We need a six-axis laser cutting robot arm for job shops that trim formed sheet parts, with its cutting head and whatever it stands on. They now load flat-bed machines by hand and can't reach round a pressing. Plan on 400 a year. It carries 60 kg at the flange, head included, with the load's centre up to 100 mm ahead of the flange and 100 mm aside. Some customers will strap another 30 kg on the forearm. Reach is at least 1.8 m from the base axis to the wrist centre, and parts stand all round, so no dead wedge behind it. The three big axes should do 90°/s and the wrist axes 200°/s. It should return to a point within 0.1 mm.

The flange is ISO 9409-1-100-6-M8. The laser gives 4 kW through a 0.1 mm fibre, which hangs from the ceiling with air at 6 bar and water at 4 bar. I want a spot of 0.5 mm or less, and 150 mm free between the focus and the lowest thing on the head, because pressings have flanges. Our cabinet has six 400 V servo drives, 24 V and RS-485. The halls are dusty and get splashed: IP54 for gears, motors and electrics. It must bolt down within a 750 mm circle with M20 anchors, and weigh under 900 kg for the customers' lift trucks.

Build cost should stay under €48,000, without laser and cabinet. We have the usual machine-builder's shop: sheet metal, welding, turning, milling, grinding, gear cutting, printing and painting. Suppliers do moulding, forgings, extrusions, castings of every sort, springs and circuit boards.

The designer's answer:

## What the stretched arm asks of the shoulder

Links of 850 mm and 820 mm, a shoulder 350 mm ahead of the base axis and a forearm line 145 mm off the elbow give a reach of 350 + 850 + √(820² + 145²) = 2,033 mm.

The worst static case is the arm stretched level, with the elbow bent 10° so that the wrist centre lies furthest out, and the load's centre straight beyond it: 0.85 + 0.833 + √(0.27² + 0.1²) = 1.97 m. I count 35 kg on the forearm, so that 30 kg of gear may have brackets. Link masses are estimates.

| Load | Working | Nm |
|---|---|---|
| Payload | 60 × 9.81 × 1.97 m | 1,160 |
| Wrist | 35 × 9.81 × 1.68 | 577 |
| Gear on forearm | 35 × 9.81 × 1.12 | 385 |
| Forearm with motors | 115 × 9.81 × 0.91 | 1,027 |
| Link arm | 95 × 9.81 × 0.40 | 373 |
| **Axis 2** | | **3,522** |

On these estimates a bought 3,700 Nm reducer carries that with 178 Nm to spare. That small margin decides much of the layout.

## Keeping weight off the shoulder

| Choice | Alternative | Why it loses |
|---|---|---|
| Axis 2 driven directly | Spring or gas counterbalancer | The reducer holds the estimated load; a balancer adds cost and service |
| Wrist motors behind the elbow | Motors in the wrist | Moving 15.9 kg forward by about 1.1 m adds some 172 Nm and leaves next to nothing |
| Aluminium forearm | Iron forearm | Iron with the same walls weighs 2.6 times as much; 21 kg more at the elbow uses up the margin |
| Iron link arm | Aluminium link arm | With the same walls it bends about 2.4 times as far |
| Cable loop round the pedestal | Cables through a hollow reducer | The motor's pinion sits on the axis; a hollow unit needs an offset motor and another gear stage |
| Cast column and links | Weldments | Cutting, welding and stress relief are paid for 400 times a year; a pattern is paid for once |

## Six drives from three motor sizes

Repeatability calls for low backlash, so all six joints get cycloidal reducers. At about 3,000 rpm, a 90°/s axis allows a ratio up to 3,000 × 6 / 90 = 200. Axes 1 and 2 share one motor and one reducer size, which helps the cost.

| Axis | Motor | Ratio | Static load, Nm | Rated / peak, Nm | °/s |
|---|---|---|---|---|---|
| 1 | 5 kW, 27 Nm | 141 | none | 3,200 / 7,000 | 128 |
| 2 | 5 kW, 27 Nm | 171 | 3,522 | 3,700 / 9,000 | 102 |
| 3 | 3 kW, 13 Nm | 141 | under 1,200 | 1,550 / 3,900 | 128 |
| 4 | 1.1 kW, 4.5 Nm | 69 | 170 from payload | 260 / 700 | 260 |
| 5 | as 4 | 75 | 170 from payload | 270 / 670 | 245 |
| 6 | as 4 | 55 | 60 × 9.81 × 0.1 = 59 | 130 / 330 | 322 |

The 5 kW motor gives its 27 Nm continuously only up to about 1,770 rpm (5,000 W / 27 Nm). Top speed with a stretched arm is therefore for short moves.

The main reducers' own bearings carry the links. Those of axes 1 and 2 are rated for 7,000 Nm of tilt, and 14,000 Nm in an emergency stop. At axis 1 the stretched arm gives 3,522 + 340 × 9.81 × 0.35 = 4,690 Nm, and the column some 500 Nm more. For an emergency stop at axis 2's peak of 9,000 Nm I estimate 12,000 Nm. The most loaded of the six M20 anchors on a 308 mm radius then sees about 12,000 / (3 × 0.308) = 13.0 kN. With the arm upright, the same stop also pushes sideways at the shoulder, 0.85 m above the floor; what that adds to the bearings' tilt and the anchors' pull has to be worked out before release.

## Three shafts through one forearm

Motors 4 and 5 drive the outer two of three concentric tubes through 15 mm toothed belts, 1:1. Motor 6 is coupled to the inner one. The inner two tubes plug by splines into short pinion shafts with bearings of their own, so the wrist comes off as a unit. Mitre gears turn the corner to axis 5. Axis 6 needs two mitre pairs and three spur gears of module 1.5 under a cover. The wrist axes are thereby coupled, and the controller must compensate.

## More than a full turn, and a stop for it

The base turns ±185°, so a fixed stop would cut the range short. A rib on the pedestal pushes a slider along a curved rail under the column until it meets a crush pad. The pad is 40 × 40 mm of foamed aluminium at 25 MPa, which gives 40 kN. At a radius of 194.5 mm that is 7,780 Nm, above the drive's 7,000. Its length of 126 mm takes 2,800 J against an estimated 2,303 J.

Polyurethane buffers end axes 2, 3 and 5. The harness lies in a 46 mm corrugated tube that rolls between pedestal and drum, in a guide of welded sheet.

## Cutting from a distance

A 100 mm collimating lens and a 450 mm focusing lens give a spot of 0.1 × 450 / 100 = 0.45 mm, 326 mm below the window holder. Screwing the fibre socket by 2 mm moves the focus by 2 × 4.5² = 40 mm.

A straight head would save two mirrors. The folded one sets the fibre's plug 278 mm from the flange axis instead of 104 mm, so the hanging fibre stays further from the wrist. Air from a 3 mm jet crosses below the window. The window sits in a drawer and changes without disturbing the lens. Water cools the fibre's receiver, the collimator and the cooler block in turn.

## How the pieces are made at 400 a year

| Pieces | Material | Process and what it asks |
|---|---|---|
| Base frame, column, link arm | Ductile iron | Sand cast round cores; draft, milled seats |
| Forearm, neck, swing body, wrist covers, connector boxes | Aluminium A356 | Sand cast, milled; die-casting tools don't pay at this volume |
| Floor plate | Steel S235 | Flame cut, ground flat, drilled |
| Drum, cable guide, lids, cup covers | Steel S235 | Laser cut; rolled, bent or left flat |
| Connector wall, motor plate, most head blocks | Aluminium 6061-T6 | Milled |
| Motor flanges, wrist housing, lens tubes | Aluminium 6061-T6 | Turned |
| Stop rail; slider | S355; C45 | Milled |
| Drive shafts, tool flange | 42CrMo4 | Turned; shaft seats ground |
| Pulleys, coupling, wrist bearing carriers | C45 | Turned |
| Spur gears, idler | 16MnCr5 | Turned, hobbed, case hardened |
| Gauge cartridges and pins, fibre socket | Stainless 303 | Turned |
| Harness hood, sensor cover | PA12 | Sintered; no mould to pay for |
| Resolver board | FR4 | Four-layer board |

Motors, reducers, mitre gears, bearings, belts, optics, connectors and buffers are bought.

## Cables, earth and zero

Five looms plug into a junction box on the column, so each can be changed alone. No cable passes through the wrist. An earth bar in the motor box bonds base, wall and column; the conduit carries the earth on to both arms.

Position is measured at the motors. A sprung gauge pin at each joint finds a 90° notch in the next link and gives the zero.

## Assembly and service

1. Reducer 1 and the trailing stop go under the column, which is then screwed to the base from below.
2. This stand is bolted to the floor plate. Boxes, looms, drum, motor 1, reducer 2 and motor 2 follow.
3. The neck is built on the bench and screwed to the forearm, then the swing body, its reducers and gears, then the shafts and the motor plate. Silicone seals the plate's joint, its belt cover and, once the belts are tight, the motors' flanges and screws.
4. The link arm goes on, then the forearm, motor 3 and the head.

The drum's halves come off sideways to free the harness. Belts are reached through a covered window in the motor plate; whatever was loosened there is sealed afresh.

## Check against the brief

| Target | Verdict |
|---|---|
| 60 kg, plus 30 kg on forearm | Not shown yet: axis 2 at 3,522 of 3,700 Nm, on estimated masses; the links must be weighed, and motor heating tested |
| Reach 1.8 m | Met: 2,033 mm |
| No dead wedge | Met: ±185° |
| 90 and 200°/s | Met for short moves: slowest axes 102 and 245°/s; the motors can't hold full torque at that speed for long. Lifting the stretched arm at 90°/s takes 3,522 × 1.57 = 5.5 kW from a 5 kW motor, so the duty cycle has to be worked out |
| Return within 0.1 mm | To be tested |
| ISO flange | Met: six M8 on a 100 mm circle, a 63 mm seat and an 8 mm pin hole |
| 4 kW fibre, air, water | Met for air and water: fittings for 25 bar against 6 and 4. The connector is rated for 4 kW; whether optics and cooling bear it is to be tested |
| Spot 0.5 mm | Met by the lenses' ratio: 0.45 mm; what lens errors and heat add is to be measured |
| 150 mm free | Met as drawn: about 210 mm under the air hose's loop in the middle, and 210 − 40 = 170 mm with the focus raised by 40 mm. A loop 40 mm lower would leave only 130 mm there, so the hose is cut short; its hang is to be tested |
| Cabinet | Met: 400 V motors, 24 V board, RS-485 |
| IP54 | To be tested; the parts list names no IP grade for motors and plugs yet, so it must be added to their orders; joints, gear rooms and boxes have seals, and silicone closes the belt room's plate, motors and cover, which have no gaskets |
| Bolts within 750 mm | Met: 670 mm plate; the boxes overhang it at the rear, to 390 mm behind the axis |
| Under 900 kg | Met on an estimated 778 kg |
| €48,000 | Not costed; shared drives, sand castings and sintered covers serve it, but every part must be priced before release |

Axis 2's 5% in hand stays open: if the weighed links use it up, they must be made lighter or reducer 2 larger.

Trade-offs I accept:
- Measuring at the motor doesn't see the reducers' wind-up; the 0.1 mm test must show its effect.
- The crush pads are renewed after a crash.
- The drum's edges are brushed by hand.

Two stops have about a fifth or more in hand, because an arm that breaks through one can crush someone. Crush pads of 105 mm would take 2,350 J, only 2% above the estimated energy; those of 126 mm have 21% in hand. Shoulder buffers 64 mm thick would take 1,580 J against an estimated 1,507, only 5% more; at 76 mm they take 1,580 × 76 / 64 = 1,875 J, which leaves 24%. The link arm's lug between them is slim enough that axis 2 keeps its full range. Both energies rest on estimated masses, and before release they must be worked out afresh with weighed links. So must the case of a drive that still pushes: at axis 1 it leaves only 7,780 − 7,000 = 780 Nm to stop the arm, so power must be cut first or the pads made stronger. The elbow and wrist buffers, of 525 and 190 J, still need such a sum.

design.py (build123d, millimetres) builds the pieces and their assembly, and ends with product, the parts list, where each made piece names the folder of its shop programs. Its other words: bodies: what moves as one, the first standing still; joins: how the copies of a body hold; joints: a tree, each at 0 in the pose drawn; stops: copies that meet at the end of a range; couples: gears, screws, belts and cables; followers: pushed along until they touch; springs: their two ends; cables: drawn only; order: each copy with the way it comes from, and how far; show: about six seconds of the product at work; stands: false if it is held, hung or bolted down; mounted: what a wall, door or bench holds; pushed: stays until it is moved on; yearly: how many are made in a year; spec: the ratings, loads, sizes and flows of such a product; drives: what moves each axis; tools: tool points with their payload. Part 1 of 5:

FILE: design.py
"""Six-axis laser cutting robot of the 60 kg class, on its floor plate, with a fibre-fed head."""

import functools
import math
from bisect import bisect
from collections import defaultdict
from itertools import accumulate
from typing import NamedTuple

from build123d import *


X, Y, Z = Vector(1, 0, 0), Vector(0, 1, 0), Vector(0, 0, 1)
O = (0, 0, 0)
UP = (Align.CENTER, Align.CENTER, Align.MIN)
DOWN = (Align.CENTER, Align.CENTER, Align.MAX)
PITCH = {3: 0.5, 4: 0.7, 5: 0.8, 6: 1, 8: 1.25, 10: 1.5, 12: 1.75, 16: 2, 20: 2.5}
CAP_HEAD = {3: (5.5, 2.5), 4: (7, 3), 5: (8.5, 4), 6: (10, 5), 8: (13, 6), 10: (16, 8), 12: (18, 10), 16: (24, 14), 20: (30, 17)}  # ISO 4762: head, key
WASHER = (6.4, 18, 1.6)  # ISO 7093, M6
PLAIN_WASHER, BUTTON_HEAD, SUNK_HEAD = (8.4, 16, 1.6), {4: (7.6, 2.5), 6: (10.5, 4), 8: (14, 5)}, 2.24  # ISO 7089, M8; ISO 7380: head, key; ISO 10642: head over thread
DRAFT, PAST_RIM = 1.5, 25  # of castings; how far the room of an open one runs past its rim
LEAD = 0.8  # lead-in chamfer of seats and spigots
PLAY, EASE = 0.06, 0.14  # comes off a made spigot; opens a milled seat for a reducer or a housing
TIGHT, SNUG = 0.03, 0.01  # added to a shaft in a press fit; added to the shaft (k5) and taken off the seat (M6) of a ball bearing
DOWEL = {3: 10, 4: 12, 6: 16, 8: 30, 10: 24, 16: 40}  # ISO 2338: length
DIAMOND_SHANK = {3: 5, 4: 6, 6: 8, 8: 8, 10: 12, 16: 20}  # the round length of a diamond pin, which is as long as a dowel
DIAMOND = (0.4, 0.7)  # half the diagonals of the rhombus that relieves its head, as shares of the diameter
EDGE_BREAK, CAST_EDGE, BRUSHED_EDGE = 0.5, 1, 0.2  # chamfers on plates, castings and cut sheets that are too large to tumble


# ---------------------------------------------------------------- kinds of feature

def face(at, out, x=None):
    """A place on a face: z points out of the metal."""
    return Plane(at, x_dir=x or (Y if abs(Vector(out).X) > 0.99 else X), z_dir=out).location


def polar(r, angle):
    return r * math.cos(math.radians(angle)), r * math.sin(math.radians(angle))


def lean(height, angle=DRAFT):
    return abs(height) * math.tan(math.radians(angle))


def ring(pcd, count, start=0):
    return [polar(pcd / 2, start + 360 * k / count) for k in range(count)]


def corners(x, y):
    return [(x, y), (-x, y), (-x, -y), (x, -y)]


def band(bore, outside, z0, z1, edge=0):
    """The profile of a plain ring or disc."""
    return [(bore / 2, z0, edge if bore else 0), (outside / 2, z0, edge), (outside / 2, z1, edge), (bore / 2, z1, edge if bore else 0)]


def seal_groove(seat, z):
    """Radius, from and to of the groove in a spigot that squeezes a 2.5 mm O-ring by a fifth."""
    return seat / 2 - 2, z - 1.7, z + 1.7


CENTRE = [(0, 0)]


class Holes(NamedTuple):
    """Like holes in one face. kind: drill, ream or tap. spot: diameter and height of a counterbore above the face. sink: diameter of a countersink."""
    face: Location
    spots: list
    d: float
    depth: float
    kind: str = "drill"
    through: bool = True
    spot: tuple = ()
    fine: float = 0
    sink: float = 0

    @property
    def pitch(self):
        return self.fine or PITCH[self.d]

    @property
    def places(self):
        return [self.face * Pos(x, y) for x, y in self.spots]

    def on(self, place):
        return self._replace(face=place * self.face)

    def tapped(self, d, depth, through=False):
        """The threads behind these holes, in the next piece."""
        return Holes(self.face * Pos(0, 0, -self.depth), self.spots, d, depth, "tap", through)

    def mouths(self, height=0):
        """The countersinks that break the edges of these holes, or of their counterbores, in a face so high above theirs"""
        d = self.spot[0] if self.spot else self.d
        return Holes(self.face * Pos(0, 0, height), self.spots, self.d, EDGE_BREAK, through=False, sink=d + 2 * EDGE_BREAK)


class Bore(NamedTuple):
    """A stepped seat: (diameter, depth from the face, lead-in) from its mouth inward."""
    face: Location
    steps: list


class Key(NamedTuple):
    """A DIN 6885 key on a shaft of diameter d, sunk so deep."""
    d: float
    w: float
    h: float
    sunk: float
    length: float

    @property
    def floor(self):
        return self.d / 2 - self.sunk

    @property
    def roof(self):
        return self.floor + self.h + 0.2


class Splines(NamedTuple):
    """Involute splines, which slide along their axis."""
    module: float
    teeth: int
    length: float

    @property
    def tip(self):
        return self.module * (self.teeth + 2) / 2

    @property
    def bore(self):
        return self.tip - 1.25 * self.module

    def run_out(self, z):
        """The groove into which the hob runs out, from z upward."""
        return self.tip - 2.5 * self.module, z, z + HOB_ROOM

    def chip_room(self, z):
        """The recess into which the broach runs out, from z upward."""
        return self.tip + 0.3, z, z + CHIP_ROOM


class Stop(NamedTuple):
    """Two buffers on cast blocks, between which a lug of the link arm swings about hub. Sizes are radial, tangential and axial; level is the buffers' middle; lug is 0 if the angles are those of the lug's own faces."""
    hub: Location
    angles: list
    radius: float
    lug: float
    buffer: tuple
    level: float
    block: tuple

    @property
    def blocks(self):
        out, aside = self.radius + (self.buffer[0] - self.block[0]) / 2 + 3, (self.lug + self.block[1]) / 2 + self.buffer[1] + OVERRUN
        return [self.hub * Rot(0, 0, angle) * Pos(out, s * aside, self.block[2]) for angle, s in zip(self.angles, (1, -1))]

    @property
    def seats(self):
        down = self.block[2] - self.level
        return [at * face(((self.block[0] - self.buffer[0]) / 2 - 3, -s * (self.block[1] / 2 + lean(down)), -down), lean(1) * Z - s * Y) for at, s in zip(self.blocks, (1, -1))]

    @property
    def holes(self):
        return Holes(Pos(0, 0, 4), ring(self.buffer[0] / 2, 2), CLEAR[6], 4, spot=(11, self.buffer[1]))

    @property
    def threads(self):
        return [self.holes.tapped(6, 14).on(seat) for seat in self.seats]


class Lens(NamedTuple):
    """A plano-convex lens of fused silica, with a flat rim 3 wide."""
    d: float
    rim: float
    focal: float

    @property
    def crown(self):
        radius = (SILICA - 1) * self.focal
        return radius - math.sqrt(radius ** 2 - (self.d / 2 - 3) ** 2)

    @property
    def back_focus(self):
        """From the flat face, when the crown faces the parallel beam."""
        return self.focal - (self.rim + self.crown) / SILICA


class Cord(NamedTuple):
    """A round seal in a groove that runs so far inside a face's outline."""
    d: float
    inset: float
    width: float
    deep: float


class Motor(NamedTuple):
    """A servomotor: flange face on z = 0, body toward +z. rotor and stator are outside diameters; centre is the thread in the shaft's end (DIN 332 D) and its depth."""
    square: float
    length: float
    flange: float
    spigot: float
    pcd: float
    screw: int
    hole: float
    key: Key
    shaft: float
    key_at: float
    rotor: float
    stator: float
    centre: tuple = ()

    @property
    def holes(self):
        return Holes(Pos(0, 0, self.flange), ring(self.pcd, 4, 45), self.hole, self.flange)

    @property
    def shaft_thread(self):
        return Holes(face((0, 0, -self.shaft), -Z), CENTRE, *self.centre, "tap", False)


class Reducer(NamedTuple):
    """A cycloidal reducer: output face on z = 0, body toward +z. Screw rings are (pitch circle, count, thread)."""
    length: float
    carrier: float
    body: float
    flange: float
    proud: float
    flange_z: tuple
    case_ring: tuple
    carrier_ring: tuple
    hub: float
    dowel: float = 0
    pins: int = 1

    def case_holes(self, from_output=True):
        (pcd, count, thread), (z0, z1) = self.case_ring, self.flange_z
        return Holes(face((0, 0, z0), -Z) if from_output else Pos(0, 0, z1), ring(pcd, count, 180 / count), CLEAR[thread], z1 - z0)

    def link_holes(self, grip, spot=()):
        pcd, count, thread = self.carrier_ring
        return Holes(face((0, 0, -grip), -Z), ring(pcd, count, 180 / count), CLEAR[thread], grip, spot=spot)

    def through_holes(self):
        return self.link_holes(self.length)._replace(face=Pos(0, 0, self.length))

    def pin_hole(self, out=Z):
        """For the diamond pins that clock a link on the carrier: in the link, or with out = -Z in the carrier."""
        return Holes(face(O, out), ring(self.carrier_ring[0], self.pins), self.dowel, DOWEL[self.dowel] / 2 + 1, "ream", False)


CLEAR = {3: 3.4, 4: 4.5, 5: 5.5, 6: 6.6, 8: 9, 10: 11, 12: 13.5, 16: 17.5, 20: 22}


# ---------------------------------------------------------------- axes

SHOULDER_OUT, SHOULDER_UP, LINK, OFFSET, FOREARM, FLANGE_OUT = 350, 815, 850, 145, 820, 170
A1, A2, A3, A4, A5 = 0, -91, 117, 90, -90
A6 = A2 + A3
LIMITS = [(-185, 185), (-135, 35), (-120, 158), (-350, 350), (-119, 119), (-350, 350)]
OVERRUN = 3  # from a lug at its axis's limit to the buffer
ZEROED_AT = (45, -90, 90, 90, 0, 0)  # the angles at which each gauge pin stands over its notch


KEY_45, KEY_32, KEY_30 = Key(45, 6, 4, 2.2, 12), Key(32, 10, 8, 5, 28), Key(30, 6, 4, 2.2, 12)
KEY_24, KEY_14, KEY_12 = Key(24, 8, 7, 4, 22), Key(14, 5, 5, 3, 14), Key(12, 4, 4, 2.5, 10)
BIG_MOTOR = Motor(192, 270, 16, 180, 215, 12, 13.5, KEY_32, 42, -24, 104, 176, (12, 28))
ELBOW_MOTOR = Motor(155, 245, 13, 130, 165, 10, 11, KEY_24, 36, -21, 65, 115, (8, 19))
WRIST_MOTOR = Motor(100, 165, 8, 80, 100, 6, 7, KEY_14, 36, -24, 42, 74)
BIG_GEAR = Reducer(130, 245, 284, 325, 12, (30, 55), (304, 16, 12), (190, 12, 16), 50, 10)
ELBOW_GEAR = Reducer(108, 170, 202, 238, 12, (28, 50), (220, 12, 10), (135, 12, 12), 40, 10)
ROLL_GEAR = Reducer(70, 124, 146, 170, 8, (30, 44), (158, 12, 6), (100, 8, 8), 56)
BEND_GEAR = Reducer(54, 112, 126, 146, 4, (24, 36), (136, 12, 5), (100, 12, 6), 40, 6, 2)
HAND_GEAR = Reducer(41, 92, 104, 124, 4, (10, 20), (114, 8, 5), (78, 6, 6), 24, 6)
CARRIER_DRAIN = Holes(face(O, -Z), CENTRE, 10, 10, "tap", False, (), 1)
HUB_Y, PILOT = -128, 6  # the output faces of reducers 2 and 3, and how deep they sit in a link
LINK_Y, CHEEK_Y = HUB_Y + PILOT, HUB_Y + 2 * PILOT

# ---------------------------------------------------------------- floor plate and base; z = 0 is the base face

PLATE_D, PLATE_T, PLATE_EYE, PLATE_EDGE = 670, 39, 220, 4
FOOT_R, FOOT_FLAT, FOOT_T, FOOT_PCD = 308, 282, 32, 568
DRUM_R, DRUM_T, DRUM_H = 260, 3, 426  # inside radius, sheet, height; the gauge pin of axis 1 passes over its edge
DRUM_ARC, DRUM_SEAM = 152, 0.3  # degrees; two halves, which come off sideways to free the harness
RIM_H, RIM_W = 26, 18
PEDESTAL_R, PEDESTAL_WALL, PEDESTAL_TOP, DECK_T = 150, 16, 410, 31
WALL_X, WALL_T, WALL_HALF, WALL_TOP = -260, 25, 134, 459
WALL_CORNER = 1  # radius
FOOT_SEAT, RIB_TOP, RIB_ANGLES = FOOT_T - 2, FOOT_T + RIM_H - 4, range(-150, 180, 60)  # the wall's faced seat; the foot's ribs
WALL_SEAT, WALL_SEAT_AT = (WALL_T + 8, 2 * WALL_HALF + 8, FOOT_T - FOOT_SEAT, 10.5), Pos(WALL_X + WALL_T / 2, 0, FOOT_SEAT)
WALL_RELIEF, WALL_RELIEF_AT = (232, 254, 13, 10.5), face((WALL_X + WALL_T, 0, WALL_TOP), -X)  # where the harness swings past the wall
GEAR_1 = Pos(0, 0, PEDESTAL_TOP)
FOOT_HOLES = Holes(Pos(0, 0, 11), [polar(FOOT_PCD / 2, a + s) for a in (60, 180, 300) for s in (-13, 13)], CLEAR[20], 11, spot=(33, FOOT_T - 10))
FOOT_PINS = Holes(face(O, -Z), [polar(FOOT_PCD / 2, a) for a in (60, 300)], 16, FOOT_T, "ream")
FOOT_MOUTHS, PLATE_THREADS = FOOT_HOLES.mouths(FOOT_T - FOOT_HOLES.depth), FOOT_HOLES.tapped(20, PLATE_T, True)
PLATE_PINS = Holes(Pos(O), FOOT_PINS.spots, 16, PLATE_T, "ream")
ANCHORS = Holes(Pos(O), [polar(FOOT_R, a + s) for a in (0, 120, 240) for s in (-9, 9)], CLEAR[20], PLATE_T, sink=23)  # for M20 resin anchors, beside the foot's flats
DECK_SEAT = Bore(Pos(0, 0, PEDESTAL_TOP + PILOT), [(BIG_GEAR.carrier + EASE, PILOT, LEAD)])
DECK_HOLES, DECK_PIN = BIG_GEAR.link_holes(DECK_T - 3, (27, 4)).on(GEAR_1), BIG_GEAR.pin_hole().on(GEAR_1)
# Reducer 1 drains through a hose, down the pedestal to a plug in the connector wall
DECK_WAY, DRAIN_WAY = Holes(GEAR_1, CENTRE, 24, DECK_T), Holes(Rot(0, 0, 196) * face((PEDESTAL_R + 10, 0, 76), X), CENTRE, 12, 20)
DRAIN_PORT = Holes(face((WALL_X, -52, 76), -X), CENTRE, 10, WALL_T, "tap", True, (), 1)
DRUM_SCREW_ANGLES, DRUM_SCREW_Z, DRUM_AT = (-60, -20, 20, 60), 12, [Pos(0, 0, FOOT_T) * Rot(0, 0, s * DRUM_ARC / 2) for s in (1, -1)]
RIM_THREADS = [Holes(at * Rot(0, 0, a) * face((DRUM_R, 0, DRUM_SCREW_Z), X), CENTRE, 6, RIM_W + 1, "tap") for at in DRUM_AT for a in DRUM_SCREW_ANGLES]
STRAP_ARC, STRAP_H = 160, 48  # a strap ties the drum's halves together at the top, over their seam
STRAP_HOLE = Holes(face((DRUM_R + DRUM_T, 0, DRUM_H - STRAP_H / 2), X), CENTRE, 8.75, DRUM_T + 0.1)
PRESS_NUT, PRESS_NUT_AT = (11, 4, 1.4), STRAP_HOLE.face * face((0, 0, -DRUM_T - 0.05), -Z)  # diameter, height, shank; it takes the strap's screw

# Connector boxes: width, height, depth.
MOTOR_BOX, DATA_BOX, BOX_WALL, BOX_R, LID_T = (126, 156, 122), (130, 226, 84), 6, 16, 3
BOX_ROOM_R, LID_CORD = 30, Cord(3, 3, 3, 2)  # foam, squeezed by a third
MOTOR_BOX_AT, DATA_BOX_AT = face((WALL_X, 68, 268), -X, -Y), face((WALL_X, -66, 288), -X, -Y)
BOX_FEET = {box: Holes(Pos(0, 0, BOX_WALL), corners(box[0] / 2 - 30, box[1] / 2 - 20), CLEAR[6], BOX_WALL) for box in (MOTOR_BOX, DATA_BOX)}
LID_HOLES = {box: Holes(Pos(0, 0, LID_T), corners(box[0] / 2 - 9, box[1] / 2 - 9), CLEAR[5], LID_T) for box in BOX_FEET}
LID_THREADS = {box: LID_HOLES[box].tapped(5, 12).on(Pos(0, 0, box[2])) for box in BOX_FEET}
BOX_WAYS = {MOTOR_BOX: Holes(face(O, -Z), [(0, -20)], 58, BOX_WALL), DATA_BOX: Holes(face(O, -Z), [(0, 82)], 30, BOX_WALL)}
DATA_PORTS = Holes(face((0, 3 - DATA_BOX[1] / 2, DATA_BOX[2] - 42), -Y), [(-25, 0), (25, 0)], 25, BOX_WALL + 5, "tap", True, (42, 4), 1.5)
# The motor sockets are box receptacles to MIL-DTL-5015, shell size 28, screwed to a faced pad.
SOCKET_PAD, SOCKET_FLANGE, SOCKET_THREAD = (116, -81), (50.8, 50.8, 4, 5.5), 44.5  # width and face of the pad
SOCKET_HOLES = Holes(Pos(0, 0, SOCKET_FLANGE[2]), corners(19.85, 19.85), CLEAR[4], SOCKET_FLANGE[2])
MOTOR_PORTS = Holes(face((0, SOCKET_PAD[1], MOTOR_BOX[2] - 42), -Y), [(-28, 0), (28, 0)], 42, 22)
SOCKET_THREADS = [SOCKET_HOLES.tapped(4, 12).on(port) for port in MOTOR_PORTS.places]
BOARD, BOARD_AT, STANDOFF = (96, 150, 1.6), Pos(0, 15, BOX_WALL + 12), 12
SUPPLY_HEADER, RESOLVER_HEADERS = (0, -60), [(x, y) for y in (62, 52) for x in (-25, 0, 25)]
BOARD_HOLES = Holes(Pos(0, 0, BOARD[2]), corners(42, 69) + [(42, 0), (-42, 0)], 3.2, BOARD[2])
BOARD_THREADS = Holes(BOARD_AT * Pos(0, 0, -STANDOFF), BOARD_HOLES.spots, 3, BOX_WALL, "tap")
BOXES = {MOTOR_BOX: MOTOR_BOX_AT, DATA_BOX: DATA_BOX_AT}
BOX_THREADS = [BOX_FEET[box].tapped(6, 14).on(at) for box, at in BOXES.items()]
WALL_WAYS = [BOX_WAYS[box]._replace(d=BOX_WAYS[box].d + 4, depth=WALL_T).on(at * Pos(0, 0, -WALL_T)) for box, at in BOXES.items()]
WALL_FEET = Holes(face((WALL_X + WALL_T / 2, 0, 14), -Z), [(0, -100), (0, 0), (0, 100)], CLEAR[12], FOOT_SEAT - 14, spot=(20, 14))
WALL_THREADS = WALL_FEET.tapped(12, 27)
WALL_SEAT_PINS = Holes(WALL_SEAT_AT, [(0, -120), (0, 120)], 10, DOWEL[10] / 2 + 1, "ream", False)  # they fix the wall with its zero notch
WALL_PINS = WALL_SEAT_PINS._replace(face=WALL_SEAT_AT * face(O, -Z))

BOX_LEADS = {MOTOR_BOX: [(-12, 4, 17), (11, 4, 20), (-10, -16, 4), (0, -18, 4), (10, -16, 4)], DATA_BOX: [(0, 0, 14)]}  # x, y, diameter in the grommet
HARNESS_D, CLIP_T, CLIP_W, CLIP_AT = 46, 2.5, 20, face((WALL_X + WALL_T, 106, 216), X, -Y)  # the harness's fixed end
CONDUIT_D, BRANCH_D, CLIP_TAB, SLIT = 38, 32, 11, 0.3
CLIP_REACH = CONDUIT_D / 2 + CLIP_TAB
CLIP_HOLE = Holes(Pos(0, 0, CLIP_T), CENTRE, CLEAR[6], CLIP_T)
CLIP_THREAD = CLIP_HOLE.tapped(6, 16).on(CLIP_AT)

# In the drum the harness runs in a corrugated tube, which rolls in a guide of welded sheet: it lies on a floor over the ribs, a liner keeps it
# off the pedestal and the trailing stop, and a shelf carries its upper run past the connector wall, where its bend never comes
LINER_R, LINER_T, LINER_TOP, LINER_WINDOW = 194, 2, 398, (70, 240)  # the window, for the stop rib and the drain hose: degrees, height
GUIDE_FLOOR, GUIDE_AT = (190, 240, 165, 6, 5), Pos(0, 0, RIB_TOP)
LINER_H, LOOP_R = LINER_TOP - RIB_TOP - GUIDE_FLOOR[3], 221
GUIDE_HOLES = Holes(Pos(0, 0, GUIDE_FLOOR[3]), [polar(LOOP_R, angle) for angle in RIB_ANGLES], CLEAR[6], GUIDE_FLOOR[3], sink=6 * SUNK_HEAD)
GUIDE_THREADS = GUIDE_HOLES.tapped(6, 14).on(GUIDE_AT)
SHELF, SHELF_Z, SHELF_ANGLE, SHELF_RAMP = (LINER_R + LINER_T, 245, 56, 3), 348, 161, (30, 6, 30)  # each end is bent down: length, radius, degrees

# ---------------------------------------------------------------- column; rows are z, x0, x1, y0, y1, fullness

COLUMN_ROWS = [(471, -186, 226, -186, 186, 2.1), (515, -202, 282, -198, 194, 2.3), (568, -208, 352, -204, 198, 2.5), (625, -190, 420, -200, 196, 2.8),
               (690, -136, 486, -190, 188, 3.2), (750, -80, 523, -176, 178, 3.5), (815, -12, 535, -160, 168, 3.7), (880, 72, 523, -142, 158, 3.7),
               (935, 164, 491, -124, 144, 3.7), (972, 240, 448, -106, 126, 3.5), (993, 294, 400, -80, 98, 3.2), (1000, 328, 368, -44, 56, 3)]
COLUMN_WALL, DISC_R, DISC_Z, DISC_T, WELL_R, BARREL_R = 17, 272, PEDESTAL_TOP + BIG_GEAR.flange_z[1], 12, 140, 178
SHOULDER = face((SHOULDER_OUT, 0, SHOULDER_UP), -Y)  # z points to the link arm's side
SCOOP_Y, SCOOP_R, WELL_TOP = 70, 222, 1010
GEAR_2 = face((SHOULDER_OUT, HUB_Y, SHOULDER_UP), Y)
SEAT_T = 34  # the ring that a reducer's flange is screwed to
COLUMN_SEAT_1 = Bore(face((0, 0, DISC_Z), -Z), [(BIG_GEAR.body + EASE, SEAT_T + 1, LEAD)])
COLUMN_SEAT_2 = Bore(SHOULDER * Pos(0, 0, -CHEEK_Y), [(330, 43, LEAD), (BIG_GEAR.body + EASE, 44 + SEAT_T, LEAD)])
COLUMN_THREADS_1, COLUMN_THREADS_2 = (BIG_GEAR.case_holes().tapped(12, 23).on(at) for at in (GEAR_1, GEAR_2))
FORK_PAD_Y, FORK_PAD_D = 212, 40  # pads for the forklift pockets, which come off after transport
FORK_THREADS = [Holes(face((20, s * FORK_PAD_Y, 622), s * Y), corners(66, 28), 16, 24, "tap", False, sink=17) for s in (-1, 1)]
BRANCH_WAY = Holes(face((128, -200, 700), -Y), CENTRE, 40, 156)
# Each buffer stops the stretched arm with its rated loads, and the motor's rotor, from full speed.
SHOULDER_LUG = (-5, -27)  # its faces are radial, at these angles from the link arm's axis
SHOULDER_STOP = Stop(SHOULDER, [side - limit for side, limit in zip(SHOULDER_LUG, LIMITS[1])], 227, 0, (88, 76, 40), 95, (124, 44, 115))
HOOD, HOOD_WALL, HOOD_ANGLE, HOOD_R = (68, 130, 150), 4, 156, 252
HOOD_AT = Rot(0, 0, HOOD_ANGLE) * Pos(HOOD_R, 0, DISC_Z + DISC_T)
HOOD_HOLES = Holes(Pos(0, 0, 6), [(-14, -76), (-45, 76)], 8, 6)  # wide for M6, under large washers, as sintered sizes scatter; a driver passes beside the conduits' plugs
HARNESS_WAY, HARNESS_WAY_AT = (40, 120, DISC_T, 19), HOOD_AT * Pos(-20, 0, -DISC_T)  # wide enough for the plugs
# The harness is made up of five looms, which plug into a junction box under the hood: three from the drum below it, and two conduits at its side
JUNCTION, JUNCTION_AT, JUNCTION_LEG = (58, 118, 98, 6), Pos(-9, 0, 46), 14
JUNCTION_HOLES = Holes(Pos(0, 0, 55), [(9, -20), (9, 20)], CLEAR[6], 55, spot=(11, JUNCTION[2]))
JUNCTION_THREADS = JUNCTION_HOLES.tapped(6, DISC_T, True).on(HOOD_AT)
LOOM_PLUG_L, LOOM_PLUG_RING = 38, 4  # outside its socket; its locking ring over its thread
LOOM_SOCKETS = [Holes(face(at, out), CENTRE, d, 11, "tap", True, (), 1.5) for at, out, d in (
    *(((-20, y, JUNCTION_AT.position.Z), -Z, 30) for y in (-39, 0, 39)), ((-12, JUNCTION[1] / 2, 79), Y, 42), ((-12, JUNCTION[1] / 2, 123), Y, 36))]
HOOD_NOTCH, HOOD_NOTCH_AT = (92, 90, 2 * HOOD_WALL, 18), face((1 - HOOD[0] / 2, HOOD[1] / 2, 100), -Y)  # lets the hood slide over the conduits' plugs
LOOP_CLIP_R, LOOP_SLEEVE, LOOP_CLIP_ANGLES = 218, (6.4, 14, 20), (116, 126)  # two clips hold the tube's moving end under the disc
LOOP_CLIP_THREADS = [Holes(Rot(0, 0, angle) * face((LOOP_CLIP_R - HARNESS_D / 2 - CLIP_TAB, 0, DISC_Z), -Z), CENTRE, 6, 9, "tap", False) for angle in LOOP_CLIP_ANGLES]
DISC_CLIPS = [Rot(0, 0, angle) * Pos(DISC_R - 9, 0, DISC_Z + DISC_T) * Rot(0, 0, 180) for angle in (234, 264)]
DISC_CLIP_THREADS = [CLIP_HOLE.tapped(6, DISC_T, True).on(at) for at in DISC_CLIPS]

# Trailing stop of axis 1: past 167 degrees either way, a rib of the pedestal pushes the slider along its rail under the column, up to a pad.
# A pad crushes at 40 kN, which is more than the drive gives, takes 2800 J, and is renewed after a crash.
# Arcs about axis 1 are inner radius, outer radius, half angle, height and corner radius
STOP_RIB, STOP_RIB_AT = (80, 36, 380, 3, 1), Pos(-PEDESTAL_R, 0, 398)
SLIDER, SLIDER_NOSE, SLIDER_TRAVEL, STOP_PAD = (174.3, 214.7, 12.5, 40.6, 3), (174.3, 191, 7.5, 36, 2), 19.5, (174.5, 214.5, 18.5, 40, 6.5)
RAIL, RAIL_SEAT = (166, 240, 77, 54, 8), (169, 240, 77, 10, 8)
RAIL_TRACK, RAIL_SLOT = (174, 215, SLIDER[2] + SLIDER_TRAVEL + 2 * STOP_PAD[2], 41, STOP_PAD[4]), (174, 191.5, 50, 13, STOP_PAD[4])
RAIL_AT = Pos(0, 0, DISC_Z - RAIL_SEAT[3] - RAIL[3])
RAIL_HOLES = Holes(face((0, 0, 13), -Z), [polar(227, angle) for angle in range(-69, 70, 23)], CLEAR[10], RAIL[3] - 13, spot=(18, 13))
RAIL_PINS = Holes(Pos(0, 0, RAIL[3]), [polar(190, s * 73) for s in (1, -1)], 10, 13, "ream", False)
RAIL_THREADS, RAIL_SEAT_PINS = RAIL_HOLES.tapped(10, 16.5).on(RAIL_AT), RAIL_PINS._replace(face=RAIL_AT * face((0, 0, RAIL[3]), -Z))

# ---------------------------------------------------------------- link arm; rows are x, half width, outer y

LINK_ROWS = [(-152, 152, -345), (40, 151, -340), (150, 142, -334), (300, 128, -324), (480, 115, -318), (630, 111, -316), (740, 123, -318), (825, 135, -320), (986, 136, -320)]
LINK_INNER, LINK_MID, LINK_WALL = -130, -165, 12
LINK_FACE = [(-170, -212), (0, -262), (250, -294), (520, -294), (700, -268), (850, -212), (1000, -188)]  # the crowned outer face
CUPS = [(0, 116, HUB_Y - 40, 145), (LINK, 110, HUB_Y - 24, 129)]  # x, radius, floor, radius of the hub behind it
LINK_WAY_Y, LINK_WAY_D, HUB_RECESS_R = -208, 66, 50
LINK_GEARS = [face((x, HUB_Y, 0), Y) for x in (0, LINK)]
LINK_SEATS = [Bore(face((x, LINK_Y, 0), Y), [(gear.carrier + EASE, PILOT, LEAD)]) for x, gear in ((0, BIG_GEAR), (LINK, ELBOW_GEAR))]
LINK_HOLES = [BIG_GEAR.link_holes(38, (28, 4)).on(LINK_GEARS[0]), ELBOW_GEAR.link_holes(22, (22, 4)).on(LINK_GEARS[1])]
JACKING_THREADS = [Holes(face((x, floor, 0), -Y), ring(70, 4), 8, HUB_Y - PILOT - floor, "tap") for x, _, floor, _ in CUPS]  # to press the link off its reducers
LINK_PINS = [gear.pin_hole().on(at) for gear, at in zip((BIG_GEAR, ELBOW_GEAR), LINK_GEARS)]
ELBOW_STOP = Stop(face(O, -Y), [180 + limit for limit in LIMITS[2][::-1]], 200, 36, (84, 40, 24), 107, (120, 40, 115))
LINK_LUGS = [(x, stop.buffer[2] / 2 - stop.level) for x, stop in ((SHOULDER_STOP.radius, SHOULDER_STOP), (LINK - ELBOW_STOP.radius, ELBOW_STOP))]  # x, and y of the tip
LUG_ROOT, LUG_RIB = -154, (16, 300, 68)  # a rib crosses the wall behind each lug
LINK_CLIP_AT = face((58, -198, -CLIP_REACH), -Y, Z)
LINK_CLIP_THREAD = CLIP_HOLE.tapped(6, 16).on(LINK_CLIP_AT)
# A sheet cover hides the screws in each cup. It stands on two sleeves over jacking threads, and the shoulder's has a window for the clip's pad
CUP_COVER_T, CUP_COVER_GAP, CUP_SLEEVE, CUP_WINDOW, CUP_WINDOW_AT = 2, 1.5, (8.4, 16, 16), (28, 70, 2, 10), Pos(58, -10)
CUP_COVER_HOLES = Holes(Pos(0, 0, CUP_COVER_T), JACKING_THREADS[0].spots[1::2], CLEAR[8], CUP_COVER_T)
LINK_THREADS = [Holes(face((x, y, 0), -Y), [(0, -20), (0, 20)], 6, 8, "tap", False) for x, y in ((220, -293), (640, -283))]  # for the holders of a supply hose

# ---------------------------------------------------------------- forearm; rows are x, z0, z1, y0, y1, fullness

ARM_BACK, ARM_FRONT, ARM_WALL, WRIST_R = -200, 520, 9, 112
ARM_ROWS = [(ARM_BACK - 7, -46, 268, -72, 170, 6), (-150, -52, 264, -78, 166, 5.5), (-60, -42, 252, -85, 138, 4), (30, -28, 244, -90, 112, 3), (130, 6, 240, -92, 98, 2.5),
            (230, 44, 238, -92, 92, 2.2), (330, 57, 233, -88, 88, 2), (430, 58, 232, -87, 87, 2), (462, 50, 240, -95, 95, 2), (496, 34, 256, -111, 111, 2), (ARM_FRONT + 7, 33, 257, -112, 112, 2)]
ELBOW_R, ELBOW_LEFT, ELBOW_ROOM_R = 138, 100, 107
GEAR_3 = face((0, HUB_Y, 0), Y)
ARM_SEAT = Bore(face((0, CHEEK_Y, 0), -Y), [(243, 38, LEAD), (ELBOW_GEAR.body + EASE, 39 + SEAT_T, LEAD)])
ARM_THREADS = ELBOW_GEAR.case_holes().tapped(10, 22).on(GEAR_3)
BULKHEAD_X, BULKHEAD_T = -108, 18
BULKHEAD_SEAT = Bore(face((BULKHEAD_X, 0, OFFSET), -X), [(68 - SNUG, 12, LEAD), (60, BULKHEAD_T + 1, 0)])
RETAINER_HOLES = Holes(BULKHEAD_SEAT.face * Pos(0, 0, WASHER[2]), ring(80, 2, 30), CLEAR[6], WASHER[2])  # two washers keep the bearing in
RETAINER_THREADS = RETAINER_HOLES.tapped(6, BULKHEAD_T, True)
TIE_HOLES = Holes(BULKHEAD_SEAT.face, [(56, 16), (48, -34), (6, -58), (-38, -40)], CLEAR[6], BULKHEAD_T)  # for the rods that tie the casting to its fixture
ARM_MOUTH = Bore(face((ARM_FRONT, 0, OFFSET), X), [(184 + EASE, 6, LEAD)])
SIGHT_HOLE = Holes(face((-141, -73, OFFSET), -Y), CENTRE, 40, 12, spot=(50, 8))
ARM_PADS = [(-129, 272), (232, 250)]  # x, top: pads for 35 kg of equipment
PAD_THREADS = [Holes(Pos(x, 0, z), [(0, -22), (0, 22)], 8, 12, "tap", False, sink=9) for x, z in ARM_PADS]
ARM_WAYS = [Holes(face((245, s * 98, 92), s * Y), CENTRE, 48.5, 64) for s in (-1, 1)]
GUARD = (41.9, 48.3, 195)  # a pipe from way to way, which keeps the harness 8 mm off the roll shaft
GLAND_H, GLAND_HOLES = 36, Holes(Pos(0, 0, 5), ring(60, 4, 45), CLEAR[4], 5)
GLAND_THREADS = [GLAND_HOLES.tapped(4, 9).on(holes.face) for holes in ARM_WAYS]
ARM_CLAMP_AT, CLAMP, CLAMP_SLIT, FILM_HINGE = face((70, 116, 170), Y), (22, 76, 54), 2, 1
CLAMP_HOLES = Holes(Pos(0, 0, CLAMP[2] - 6), [(0, -29), (0, 29)], CLEAR[6], CLAMP[2] - 6, spot=(11, 6))
ARM_CLAMP_THREADS = CLAMP_HOLES.tapped(6, 14).on(ARM_CLAMP_AT)
HORN = (0, -168, 26, -16)  # x, z, radius and face of the lug under the elbow

# Motor plate and belts; seen from behind, with the forearm line as origin.
MOTOR_PLATE, MOTOR_PLATE_MID, MOTOR_PLATE_R = (226, 306, 15), (-47, -34), 45
MOTOR_PLATE_AT = face((ARM_BACK, 0, OFFSET), -X, -Y)
BELT_SPAN, PULLEY_TEETH, PULLEY_R, PULLEY_W, PULLEY_RIM, GROOVE_W, GROOVE_DEEP = 120, 40, 31.25, 16, 34, 3.2, 2.1  # HTD 5M
BELT_W = 15
WRIST_MOTOR_SPOTS = [polar(BELT_SPAN, 270), polar(BELT_SPAN, 150), (0, 0)]
MOTOR_PLATE_HOLES = Holes(Pos(0, 0, 8), [(56, -115), (56, 45), (0, 109), (-20, -177), (-105, -177), (-150, -115), (-150, -15)], CLEAR[6], 8, spot=(11, 7))
MOTOR_PLATE_MOUTHS = MOTOR_PLATE_HOLES.mouths(MOTOR_PLATE_HOLES.spot[1])
MOTOR_PLATE_PINS = Holes(Pos(0, 0, MOTOR_PLATE[2]), [(56, -35), (-150, -65)], 6, MOTOR_PLATE[2], "ream")
MOTOR_PLATE_SEAT = Bore(Pos(0, 0, MOTOR_PLATE[2]), [(WRIST_MOTOR.spigot + PLAY, MOTOR_PLATE[2] + 0.5, LEAD)])
MOTOR_PLATE_THREADS = WRIST_MOTOR.holes.tapped(6, MOTOR_PLATE[2], True).on(MOTOR_PLATE_SEAT.face)
ARM_BACK_THREADS, ARM_BACK_PINS = MOTOR_PLATE_HOLES.tapped(6, 14).on(MOTOR_PLATE_AT), Holes(MOTOR_PLATE_AT, MOTOR_PLATE_PINS.spots, 6, 9, "ream", False)
# Motors 4 and 5 slide in slots, inward to take their belts and outward to tension them; each is screwed to a tapped plate, which two washers keep in its recess
SLACKEN, TIGHTEN, MOTOR_SLIDES = 4, 2, [Pos(x, y) * Rot(0, 0, angle) for (x, y), angle in zip(WRIST_MOTOR_SPOTS, (270, 180))]
SLIDE_SLOTS, SLIDE_MIDDLES = [(CENTRE, WRIST_MOTOR.spigot + EASE), (WRIST_MOTOR.holes.spots, CLEAR[6])], [slide * Pos((TIGHTEN - SLACKEN) / 2, 0) for slide in MOTOR_SLIDES]
SLIDE_PLATE, SLIDE_EYE, SLIDE_PLAY, SLIDE_WASHER = (84, 84, 6, 7), 72, 0.4, (4.3, 12, 1)
SLIDE_RECESS = (SLIDE_PLATE[0] + SLACKEN + TIGHTEN + SLIDE_PLAY, SLIDE_PLATE[1] + SLIDE_PLAY, 10, SLIDE_PLATE[3])
SLIDE_THREADS = Holes(Pos(0, 0, SLIDE_PLATE[2]), WRIST_MOTOR.holes.spots, WRIST_MOTOR.screw, SLIDE_PLATE[2], "tap")
SLIDE_SEAT = SLIDE_RECESS[2] - SLIDE_PLATE[2] - SLIDE_PLAY
SLIDE_KEEPERS = [Holes(middle * face((0, 0, SLIDE_SEAT), -Z), [(20, 46), (-20, -46)], 4, MOTOR_PLATE[2] - SLIDE_SEAT, "tap", spot=(13, SLIDE_SEAT)) for middle in SLIDE_MIDDLES]
PULLEY_RELIEF = Bore(MOTOR_PLATE_AT * MOTOR_SLIDES[1] * Pos(TIGHTEN, 0), [(2 * PULLEY_RIM + 14, 26, 0)])  # in the corner of the forearm's cast window
# A hand reaches both belts through a window
BELT_WINDOW, BELT_COVER, BELT_WINDOW_AT = (70, 130, MOTOR_PLATE[2], 22), (86, 150, LID_T, 8), Pos(-99, -72)
BELT_COVER_HOLES = Holes(Pos(0, 0, LID_T), corners(36, 68), CLEAR[4], LID_T)
BELT_COVER_THREADS = BELT_COVER_HOLES.tapped(4, MOTOR_PLATE[2], True).on(BELT_WINDOW_AT * Pos(0, 0, MOTOR_PLATE[2]))

# ---------------------------------------------------------------- wrist; the origin is its centre

HOUSING_L, HOUSING_PCD = 92, 202
HOUSING_AT = face((ARM_FRONT - FOREARM, 0, 0), X)
GEAR_4 = face((-200, 0, 0), -X)
WRIST_HOUSING = [(87, -5, 0.5), (92 - PLAY / 2, -5, LEAD), (92 - PLAY / 2, 0), (WRIST_R, 0, 1), (WRIST_R, HOUSING_L, 2), (ROLL_GEAR.body / 2, HOUSING_L, 0.5), (ROLL_GEAR.body / 2, 70, LEAD), (87, 70)]
HOUSING_HOLES = Holes(Pos(0, 0, 82), ring(HOUSING_PCD, 10, 18), CLEAR[8], 82, spot=(14, 10))
HOUSING_THREADS = ROLL_GEAR.case_holes(False).tapped(6, 14).on(HOUSING_AT.inverse() * GEAR_4)
ARM_FRONT_THREADS = HOUSING_HOLES.tapped(8, 20).on(Pos(FOREARM, 0, OFFSET) * HOUSING_AT)
HOUSING_PIN = Holes(face(O, -Z), ring(HOUSING_PCD, 1), 8, DOWEL[8] / 2 + 1, "ream", False)  # clocks the housing with its zero notch
ARM_FRONT_PIN = HOUSING_PIN._replace(face=ARM_MOUTH.face)

# Neck; rows are x, half width, half height, fullness.
NECK_BACK, EYE_R, EYE_HALF, EYE_D = -204, 56, 44, 88
NECK_ROWS = [(NECK_BACK - 5, 93, 93, 2), (-172, 93, 93, 2), (-152, 86, 86, 2), (-136, 75, 75, 2), (-118, 57, 57, 2.1), (-98, 42, 42, 2.4), (-76, 41, 34, 3), (-30, 41, 33, 3)]
GEAR_5, GEAR_6 = face((0, EYE_HALF, 0), Y), face((FLANGE_OUT - 14, 0, 0), -X)
CARTRIDGE_AT, FLANGE_AT = face((-120, 0, 0), -X), face((FLANGE_OUT, 0, 0), X)
NECK_SEAT = Bore(face((NECK_BACK, 0, 0), -X), [(ROLL_GEAR.carrier + EASE / 2, 4, LEAD), (80, 84, 0), (50, 102, LEAD)])
NECK_TUNNEL = 52
EYE_BORE = Bore(GEAR_5, [(EYE_D + EASE / 2, 78, LEAD)])
EYE_SEAT = Bore(face((0, -EYE_HALF, 0), -Y), [(44, 11, LEAD)])
NECK_THREADS, EYE_THREADS = ROLL_GEAR.through_holes().tapped(8, 23).on(GEAR_4), BEND_GEAR.through_holes().tapped(6, 14).on(GEAR_5)
EYE_PINS = BEND_GEAR.pin_hole().on(GEAR_5)  # two diamond pins clock the carrier with its zero notch; the screws' friction bears the torque

# Swing body and its two drop-shaped covers.
DROP_R, DROP_TIP_X, DROP_TIP_R, SWING_HALF, SLOT_HALF, COVER_H, COVER_ROOM = 88, 84, 50, 68, 47, 43, 37.5
NOSE = [(0, 70), (30, 70), (60, 106), (64, 112), (64, 136), (0, 136)]
BRIDGE = [(112, 62.5), (66, 34), (59, 22)]
SPUR_MODULE, SPUR_TEETH, SPUR_W, SPUR_HUB, BACKLASH = 1.5, 29, 12, 6, 0.1
SPUR_SPAN = SPUR_MODULE * SPUR_TEETH
CHEEK_SEAT = Bore(face((0, SWING_HALF, 0), Y), [(BEND_GEAR.body + EASE / 2, 22, LEAD)])
CHEEK_BEARING = Bore(face((0, -SWING_HALF, 0), -Y), [(90 - 2 * SNUG, 10.5, LEAD), (85, 22, 0.5)])  # deeper than its bearing: reducer 5 alone locates the swing body along the axis
CHEEK_SLEEVE = Bore(face((2 * SPUR_SPAN, -SWING_HALF, 0), -Y), [(46, 60, LEAD)])
NOSE_SEAT = Bore(face((NOSE[-1][1], 0, 0), X), [(HAND_GEAR.body + EASE / 2, 23, LEAD), (48, 49, 0)])
CHEEK_THREADS, NOSE_THREADS = BEND_GEAR.case_holes(False).tapped(5, 15).on(GEAR_5), HAND_GEAR.case_holes().tapped(5, 12).on(GEAR_6)
COVER_AT = [face((0, s * SWING_HALF, 0), s * Y) for s in (1, -1)]
COVER_HOLES = Holes(Pos(0, 0, 30), [(x, s * y) for s in (1, -1) for x, y in (polar(83, 140), polar(83, 66), (100, 42))], CLEAR[4], 30, spot=(12, 13))
COVER_PINS = Holes(face(O, -Z), [(68, 58), (-83, 0)], 4, 7, "ream", False)  # for a dowel and a diamond pin
COVER_CORD = Cord(1.5, 10.7, 2, 1.15)  # squeezed by 23%
SWING_THREADS = [COVER_HOLES.tapped(4, 12).on(at) for at in COVER_AT]
SWING_PINS = [COVER_PINS._replace(face=at, spots=[(x, -y) for x, y in COVER_PINS.spots]) for at in COVER_AT]
STUD_SEAT = Holes(face((SPUR_SPAN, 0, 25), -Z), CENTRE, 14, 11, "ream", False, (24, 3))

# Zeroing: a gauge, screwed on a cartridge in place of its cap, pushes the pin against the next link and finds the middle of a notch
GAUGE_L, GAUGE_GUIDE, GAUGE_REACH, NOTCH = 24, 8, 6, 4  # reach: from the cartridge's foot to the next link; the notch is a countersink of 90 degrees
GAUGE, GAUGE_NOSE = [(2, 0), (5, 0), (5, GAUGE_L, 0.6), (3.25, GAUGE_L), (3.25, GAUGE_GUIDE), (2, GAUGE_GUIDE)], (4.2, 0, 2)
PIN_OUT, PIN_HEAD, PIN_GROOVE, PIN_STROKE = 4.5, 3, (1.6, -0.7, 0), 3.2
GAUGE_PIN = [(0, -PIN_OUT), (2 - TIGHT / 2, -PIN_OUT, 1.7), (2 - TIGHT / 2, GAUGE_L - PIN_HEAD), (3.1, GAUGE_L - PIN_HEAD), (3.1, GAUGE_L, 0.3), (0, GAUGE_L)]
GAUGE_SPRING = (5, 6, GAUGE_L - PIN_HEAD - GAUGE_GUIDE)
LINK_EARS, LINK_EAR = [face((x, LINK_Y, 0), -Y) * Rot(0, 0, angle) * Pos(r, 0) for x, r, angle in ((0, 172, 120), (LINK, 156, -70))], (64, 32, LINK_Y - LINK_MID, 15)
NECK_EAR, COVER_EAR = (103, 20, 14), (160, 20, 12)  # radius or x, width, thickness
GAUGES = [Pos(*polar(262, 120), DISC_Z), *LINK_EARS, face((NECK_BACK + 2, 0, -NECK_EAR[0]), X), Pos(-32, 0, 36), Pos(COVER_EAR[0], 0, 0.5)]  # in column, link arm, neck and reducer cover
GAUGE_THREADS = [Holes(at * Pos(0, 0, top), CENTRE, 10, depth, "tap", True, spot, 1) for at, (top, depth, spot) in zip(GAUGES, (
    (DISC_T, DISC_T, ()), *[(16, 16, (22, LINK_EAR[2] - 16))] * 2, (NECK_EAR[2] - 2, NECK_EAR[2], ()), (COVER_H - 36, 8, ()), (COVER_EAR[2] - 0.5, COVER_EAR[2], ())))]
LINK_EAR_MOUTHS = [ear.mouths(ear.spot[1]) for ear in GAUGE_THREADS[1:3]]
NOTCHES = [Holes(zeroed * at * Pos(0, 0, -GAUGE_REACH), CENTRE, 1.5, 2.5, through=False, sink=NOTCH) for at, zeroed in zip(GAUGES, (  # in wall, column, forearm, wrist housing, carrier 5 and tool flange
    Rot(0, 0, ZEROED_AT[0]), Pos(SHOULDER_OUT, 0, SHOULDER_UP) * Rot(0, ZEROED_AT[1], 0), Rot(0, -ZEROED_AT[2], 0) * Pos(-LINK, 0, 0), HOUSING_AT.inverse() * Rot(ZEROED_AT[3], 0, 0),
    GEAR_5.inverse() * Rot(0, ZEROED_AT[4], 0) * COVER_AT[0], FLANGE_AT.inverse() * Rot(-ZEROED_AT[5], 0, 0) * COVER_AT[0]))]

# Each of the wrist's three gear rooms is greased through one plug until the old grease leaves by the other; its reducers are greased for life
NECK_PLUGS = [Holes(face((0, 0, s * (EYE_R + 2)), s * Z), CENTRE, 10, 15, "tap", True, (), 1) for s in (1, -1)]
COVER_PLUGS = [Holes(Rot(0, 0, s * 100) * face((DROP_R, 0, 18), X), CENTRE, 10, 15, "tap", True, (), 1) for s in (1, -1)]
NOSE_PLUGS = [Holes(face((82, 0, s * 44), (BRIDGE[1][1] - BRIDGE[0][1], 0, s * (BRIDGE[0][0] - BRIDGE[1][0])), Y), CENTRE, 10, 11, "tap", False, (), 1) for s in (1, -1)]
NOSE_WAYS = [Holes(plug.face, CENTRE, 6, 27) for plug in NOSE_PLUGS]
# Just past either end of axis 5, the neck lands in a saddle buffer on the swing body's bridge; the grease plug is reached through its middle
WRIST_BUFFER, SADDLE_AXIS, SADDLE = (84, 28, 21, 4), face((0, 0, 100), Y), [(84, -14), (85, 0), (92, 14)]  # the saddle: radius, and place along its axis
WRIST_BUFFER_HOLES = Holes(Pos(0, 0, 6), ring(70, 2), CLEAR[5], 6, spot=(10, WRIST_BUFFER[2]))
WRIST_BUFFER_WAY = Holes(Pos(0, 0, WRIST_BUFFER[2]), CENTRE, 12, WRIST_BUFFER[2])
BRIDGE_THREADS = [WRIST_BUFFER_HOLES.tapped(5, 11).on(plug.face) for plug in NOSE_PLUGS]
DRUM_HOLE, ARM_THROAT, ARM_WINDOW, COVER_RIM = 7, 150, (186, 266, 40), 13
DISC_THREADS = HOOD_HOLES.tapped(6, DISC_T, True).on(HOOD_AT)
DISC_HOLES = Holes(Pos(0, 0, DISC_Z + DISC_T), [polar(250, s * a) for s in (1, -1) for a in range(65, 140, 22)], 6.6, DISC_T)  # drain the disc, and screw the casting to its fixture

# An earth screw on the base frame, the connector wall, the column, the link arm and the forearm, and one under the column's disc
LUG_HOLE, LUG_END = Holes(Pos(0, 0, 2.5), CENTRE, CLEAR[5], 2.5), face((22, 0, 3), X)

EARTH_THREADS = [LUG_HOLE.tapped(5, depth, through).on(at) for at, depth, through in (
    (Pos(-216, -12, FOOT_T) * Rot(0, 0, 90), 12, False), (face((WALL_X + WALL_T, -6, 256), X), 12, False), (Pos(*polar(224, 128), DISC_Z + DISC_T) * Rot(0, 0, 220), DISC_T, True),
    (face((0, CUPS[0][2], 64), -Y), 12, False), (Pos(-70, -158, MOTOR_PLATE[2]) * Rot(0, 0, 180), MOTOR_PLATE[2], True),
    (Rot(0, 0, 152) * face((196, 0, DISC_Z), -Z, -Y), DISC_T, True))]
# The earth wires meet on a bar in the motor box, each under a screw of its own; two more screws bond the bar to box and wall.
# A bolt on the wall's outside takes the second protective conductor
EARTH_BAR, BAR_AT = (90, 12, 8), Pos(0, -44, BOX_WALL)
BAR_TERMINALS = Holes(Pos(0, 0, EARTH_BAR[2]) * Rot(0, 0, 90), [(0, 12 * k) for k in range(2, -3, -1)], 5, EARTH_BAR[2], "tap")
BAR_HOLES = Holes(Pos(0, 0, EARTH_BAR[2]), ring(78, 2), CLEAR[5], EARTH_BAR[2])
BAR_WAYS = Holes(BAR_AT, BAR_HOLES.spots, BAR_HOLES.d, BOX_WALL)
BAR_THREADS, EARTH_BOLT = BAR_WAYS.tapped(5, 13).on(MOTOR_BOX_AT), Holes(face((WALL_X, 10, 110), -X), CENTRE, 8, 17, "tap", False)

# Bearing carriers of the wrist
TRUNNION_AT, BEVEL_SLEEVE_AT = face(O, -Y), face((2 * SPUR_SPAN, 0, 0), -Y)
CARTRIDGE = [(21 - SNUG / 2, -75, 0.5), (24, -75, 0.5), (24, -20), (25 - PLAY / 2, -18), (25 - PLAY / 2, 0), (36, 0, 0.5), (36, 7, 0.5), (21 - SNUG / 2, 7, LEAD), (21 - SNUG / 2, -17), (19, -17), (19, -68), (21 - SNUG / 2, -68)]
CARTRIDGE_SEAL, TRUNNION_SEAL, SLEEVE_SEAL, BEND_SEAL, HAND_SEAL = (seal_groove(d, z) for d, z in ((50, -6), (44, 40), (46, 62), (EYE_D, -3.5), (HAND_GEAR.body, 25)))
CARTRIDGE_HOLES = Holes(Pos(0, 0, 7), ring(61, 4, 45), CLEAR[5], 7)
CARTRIDGE_THREADS = CARTRIDGE_HOLES.tapped(5, 11).on(CARTRIDGE_AT)
PAIR_IN, PAIR_OUT = 27, 72  # the ends of a cross shaft's pair of bearings
PAIR_BORE = [(14 - SNUG / 2, PAIR_OUT, 0.5), (14 - SNUG / 2, PAIR_OUT - 8), (12, PAIR_OUT - 8), (12, PAIR_IN + 8), (14 - SNUG / 2, PAIR_IN + 8), (14 - SNUG / 2, PAIR_IN, 0.5)]
TRUNNION = [(17, PAIR_IN, 0.5), (17, 36), (22 - PLAY / 2, 36, LEAD), (22 - PLAY / 2, EYE_HALF), (35 + SNUG, EYE_HALF, LEAD), (35 + SNUG, SWING_HALF), (38, SWING_HALF), (38, PAIR_OUT, 0.5), *PAIR_BORE]
TRUNNION_HOLES = Holes(Pos(0, 0, PAIR_OUT), ring(56, 6, 30), CLEAR[5], PAIR_OUT - EYE_HALF)
TRUNNION_THREADS = TRUNNION_HOLES.tapped(5, 10, True).on(TRUNNION_AT)
BEVEL_SLEEVE = [(23 - PLAY / 2, PAIR_IN, LEAD), (23 - PLAY / 2, SWING_HALF), (33, SWING_HALF), (33, PAIR_OUT, 0.5), *PAIR_BORE]
BEVEL_SLEEVE_HOLES = Holes(Pos(0, 0, PAIR_OUT), ring(56, 3, 60), CLEAR[4], PAIR_OUT - SWING_HALF)
SLEEVE_SEAT_THREADS = BEVEL_SLEEVE_HOLES.tapped(4, 10).on(BEVEL_SLEEVE_AT)
MITRE_MODULE, BIG_MITRE, SMALL_MITRE = 2, (30, 10, 28, 36, 45, 34), (20, 8, 14, 24, PAIR_IN, 16)  # teeth, face, front, back, end and diameter of the hub
SHAFT_CLIP, BORE_CLIP, CLIP_EDGE = (11.5, 15, 1), (24, 29.4, 1.2), 2.5  # DIN 471 12x1 and DIN 472 28x1.2, as fitted; a shaft's length past the hub
SPUR_END = PAIR_OUT + SPUR_HUB + SPUR_W
CROSS_SHAFT = band(0, 12 + SNUG, SMALL_MITRE[2] - CLIP_EDGE, SPUR_END + CLIP_EDGE, 0.5)
CROSS_KEYS, CROSS_CLIPS = (20.5, PAIR_OUT + 9), [(SMALL_MITRE[2], -1), (SPUR_END, 1)]  # a circlip: the face that it holds, and the side on which it lies
SPUR_TIP = SPUR_MODULE * (SPUR_TEETH + 2) / 2
SPUR = [(6, 0, 0.5), (9.5, 0), (11.5, 1), (11.5, SPUR_HUB), (SPUR_TIP, SPUR_HUB), (SPUR_TIP, SPUR_HUB + SPUR_W), (6, SPUR_HUB + SPUR_W, 0.5)]
IDLER_LIP, STUD_CLIP = 1.5, (-13.5, -1)
IDLER = [(12, 0), (SPUR_TIP, 0), (SPUR_TIP, SPUR_W), (14 - SNUG, SPUR_W, 0.3), (14 - SNUG, IDLER_LIP), (12, IDLER_LIP)]
IDLER_GROOVE = (BORE_CLIP[1] / 2, IDLER_LIP + 8, IDLER_LIP + 9.3)
IDLER_STUD = [(0, -16), (6 + SNUG / 2, -16, 0.5), (6 + SNUG / 2, -5.5), (8, -5.5), (8, 0), (7 + TIGHT, 0), (7 + TIGHT, 10, 0.5), (0, 10)]  # journal, collar, shank

# The three concentric shafts, measured from the wrist centre. They plug into the wrist, whose pinions have bearings of their own
BEND_SPLINES, FLANGE_SPLINES, SPLINE_PLAY, HOB_ROOM, CHIP_ROOM = Splines(0.8, 34, 16), Splines(0.8, 13, 15), 0.04, 10, 4
SPLINE_ANGLE = 25
BEND_END, FLANGE_END, PINION_BEARINGS = -196, -200, (-170, -PAIR_IN)  # the rear ends of the pinions' shafts, and the outer faces of the two bearings between them
BEND_RUN_OUT, BEND_RECESS = BEND_SPLINES.run_out(BEND_END - HOB_ROOM), BEND_SPLINES.chip_room(BEND_END + BEND_SPLINES.length)
FLANGE_RUN_OUT, FLANGE_RECESS = FLANGE_SPLINES.run_out(FLANGE_END + FLANGE_SPLINES.length), FLANGE_SPLINES.chip_room(FLANGE_END - CHIP_ROOM)
END_FLOAT = 1  # the roll shaft is located by its rear bearing alone: its front shoulder and tip stand clear of the reducer's input, in which its key slides
SHAFT_4 = [(18, -950, 0.5), (22.5 + SNUG, -950, 0.5), (22.5 + SNUG, -916), (24, -916), (24, -300 - END_FLOAT), (22.5 - PLAY / 2, -300 - END_FLOAT),
           (22.5 - PLAY / 2, -274 - END_FLOAT, LEAD), (18, -274 - END_FLOAT, 0.5)]
SHAFT_5 = [(11, -975, LEAD), (15 + SNUG / 2, -975, 0.5), (15 + SNUG / 2, -950), (16, -950), (16, BEND_END - 2 * HOB_ROOM), (BEND_SPLINES.tip, BEND_END - 2 * HOB_ROOM),
           (BEND_SPLINES.tip, BEND_END + BEND_SPLINES.length, 1), (11, BEND_END + BEND_SPLINES.length)]
SHAFT_6 = [(FLANGE_SPLINES.bore, -997), (8 + TIGHT / 2, -997, 0.5), (8 + TIGHT / 2, -977), (9, -977), (9, FLANGE_END + FLANGE_SPLINES.length, 1), (FLANGE_SPLINES.bore, FLANGE_END + FLANGE_SPLINES.length, 1)]
BEND_PINION = [(BEND_SPLINES.bore, BEND_END, 1), (18, BEND_END, 0.5), (18, -112), (16.5, -112), (16.5, -110), (15 + SNUG / 2, -110), (15 + SNUG / 2, -PAIR_IN, 0.5), (10.5 - SNUG / 2, -PAIR_IN, 0.3),
               (10.5 - SNUG / 2, -PAIR_IN - 5), (9, -PAIR_IN - 5), (9, PINION_BEARINGS[0] + 5), (10.5 - SNUG / 2, PINION_BEARINGS[0] + 5), (10.5 - SNUG / 2, PINION_BEARINGS[0], 0.3), (BEND_SPLINES.bore, PINION_BEARINGS[0])]
FLANGE_PINION, PINION_CLIPS = band(0, 12 + SNUG, FLANGE_END, CLIP_EDGE - SMALL_MITRE[2], 0.5), [(PINION_BEARINGS[0], -1), (-SMALL_MITRE[2], 1)]
SHAFT_KEYS, PINION_KEYS = {4: [(KEY_45, -939), (KEY_45, -287)], 5: [(KEY_30, -967)]}, {5: (KEY_30, -36.5), 6: (KEY_12, -20.5)}

# Pulleys and coupling, measured forward from the motors' flanges. The bend shaft's bearing lies in the roll shaft's pulley, against that shaft's end
MOTORS_AT, BELT_Z, PULLEY_LEAD, PULLEY_BEARING = ARM_BACK - MOTOR_PLATE[2] - FOREARM, {5: 19, 4: 42}, 1, (78, 85)
MOTOR_PULLEYS = {axis: [(7, 6, 0.5), (15, 6, 0.5), (15, z - 3), (PULLEY_RIM, z - 3), (PULLEY_RIM, z), (PULLEY_R, z), (PULLEY_R, z + PULLEY_W, PULLEY_LEAD), (7, z + PULLEY_W, 0.5)]
                 for axis, z in BELT_Z.items()}
TOOTHED = {axis: [(PULLEY_R, z, PULLEY_LEAD), (PULLEY_R, z + PULLEY_W), (PULLEY_RIM, z + PULLEY_W), (PULLEY_RIM, z + PULLEY_W + 3)] for axis, z in BELT_Z.items()}
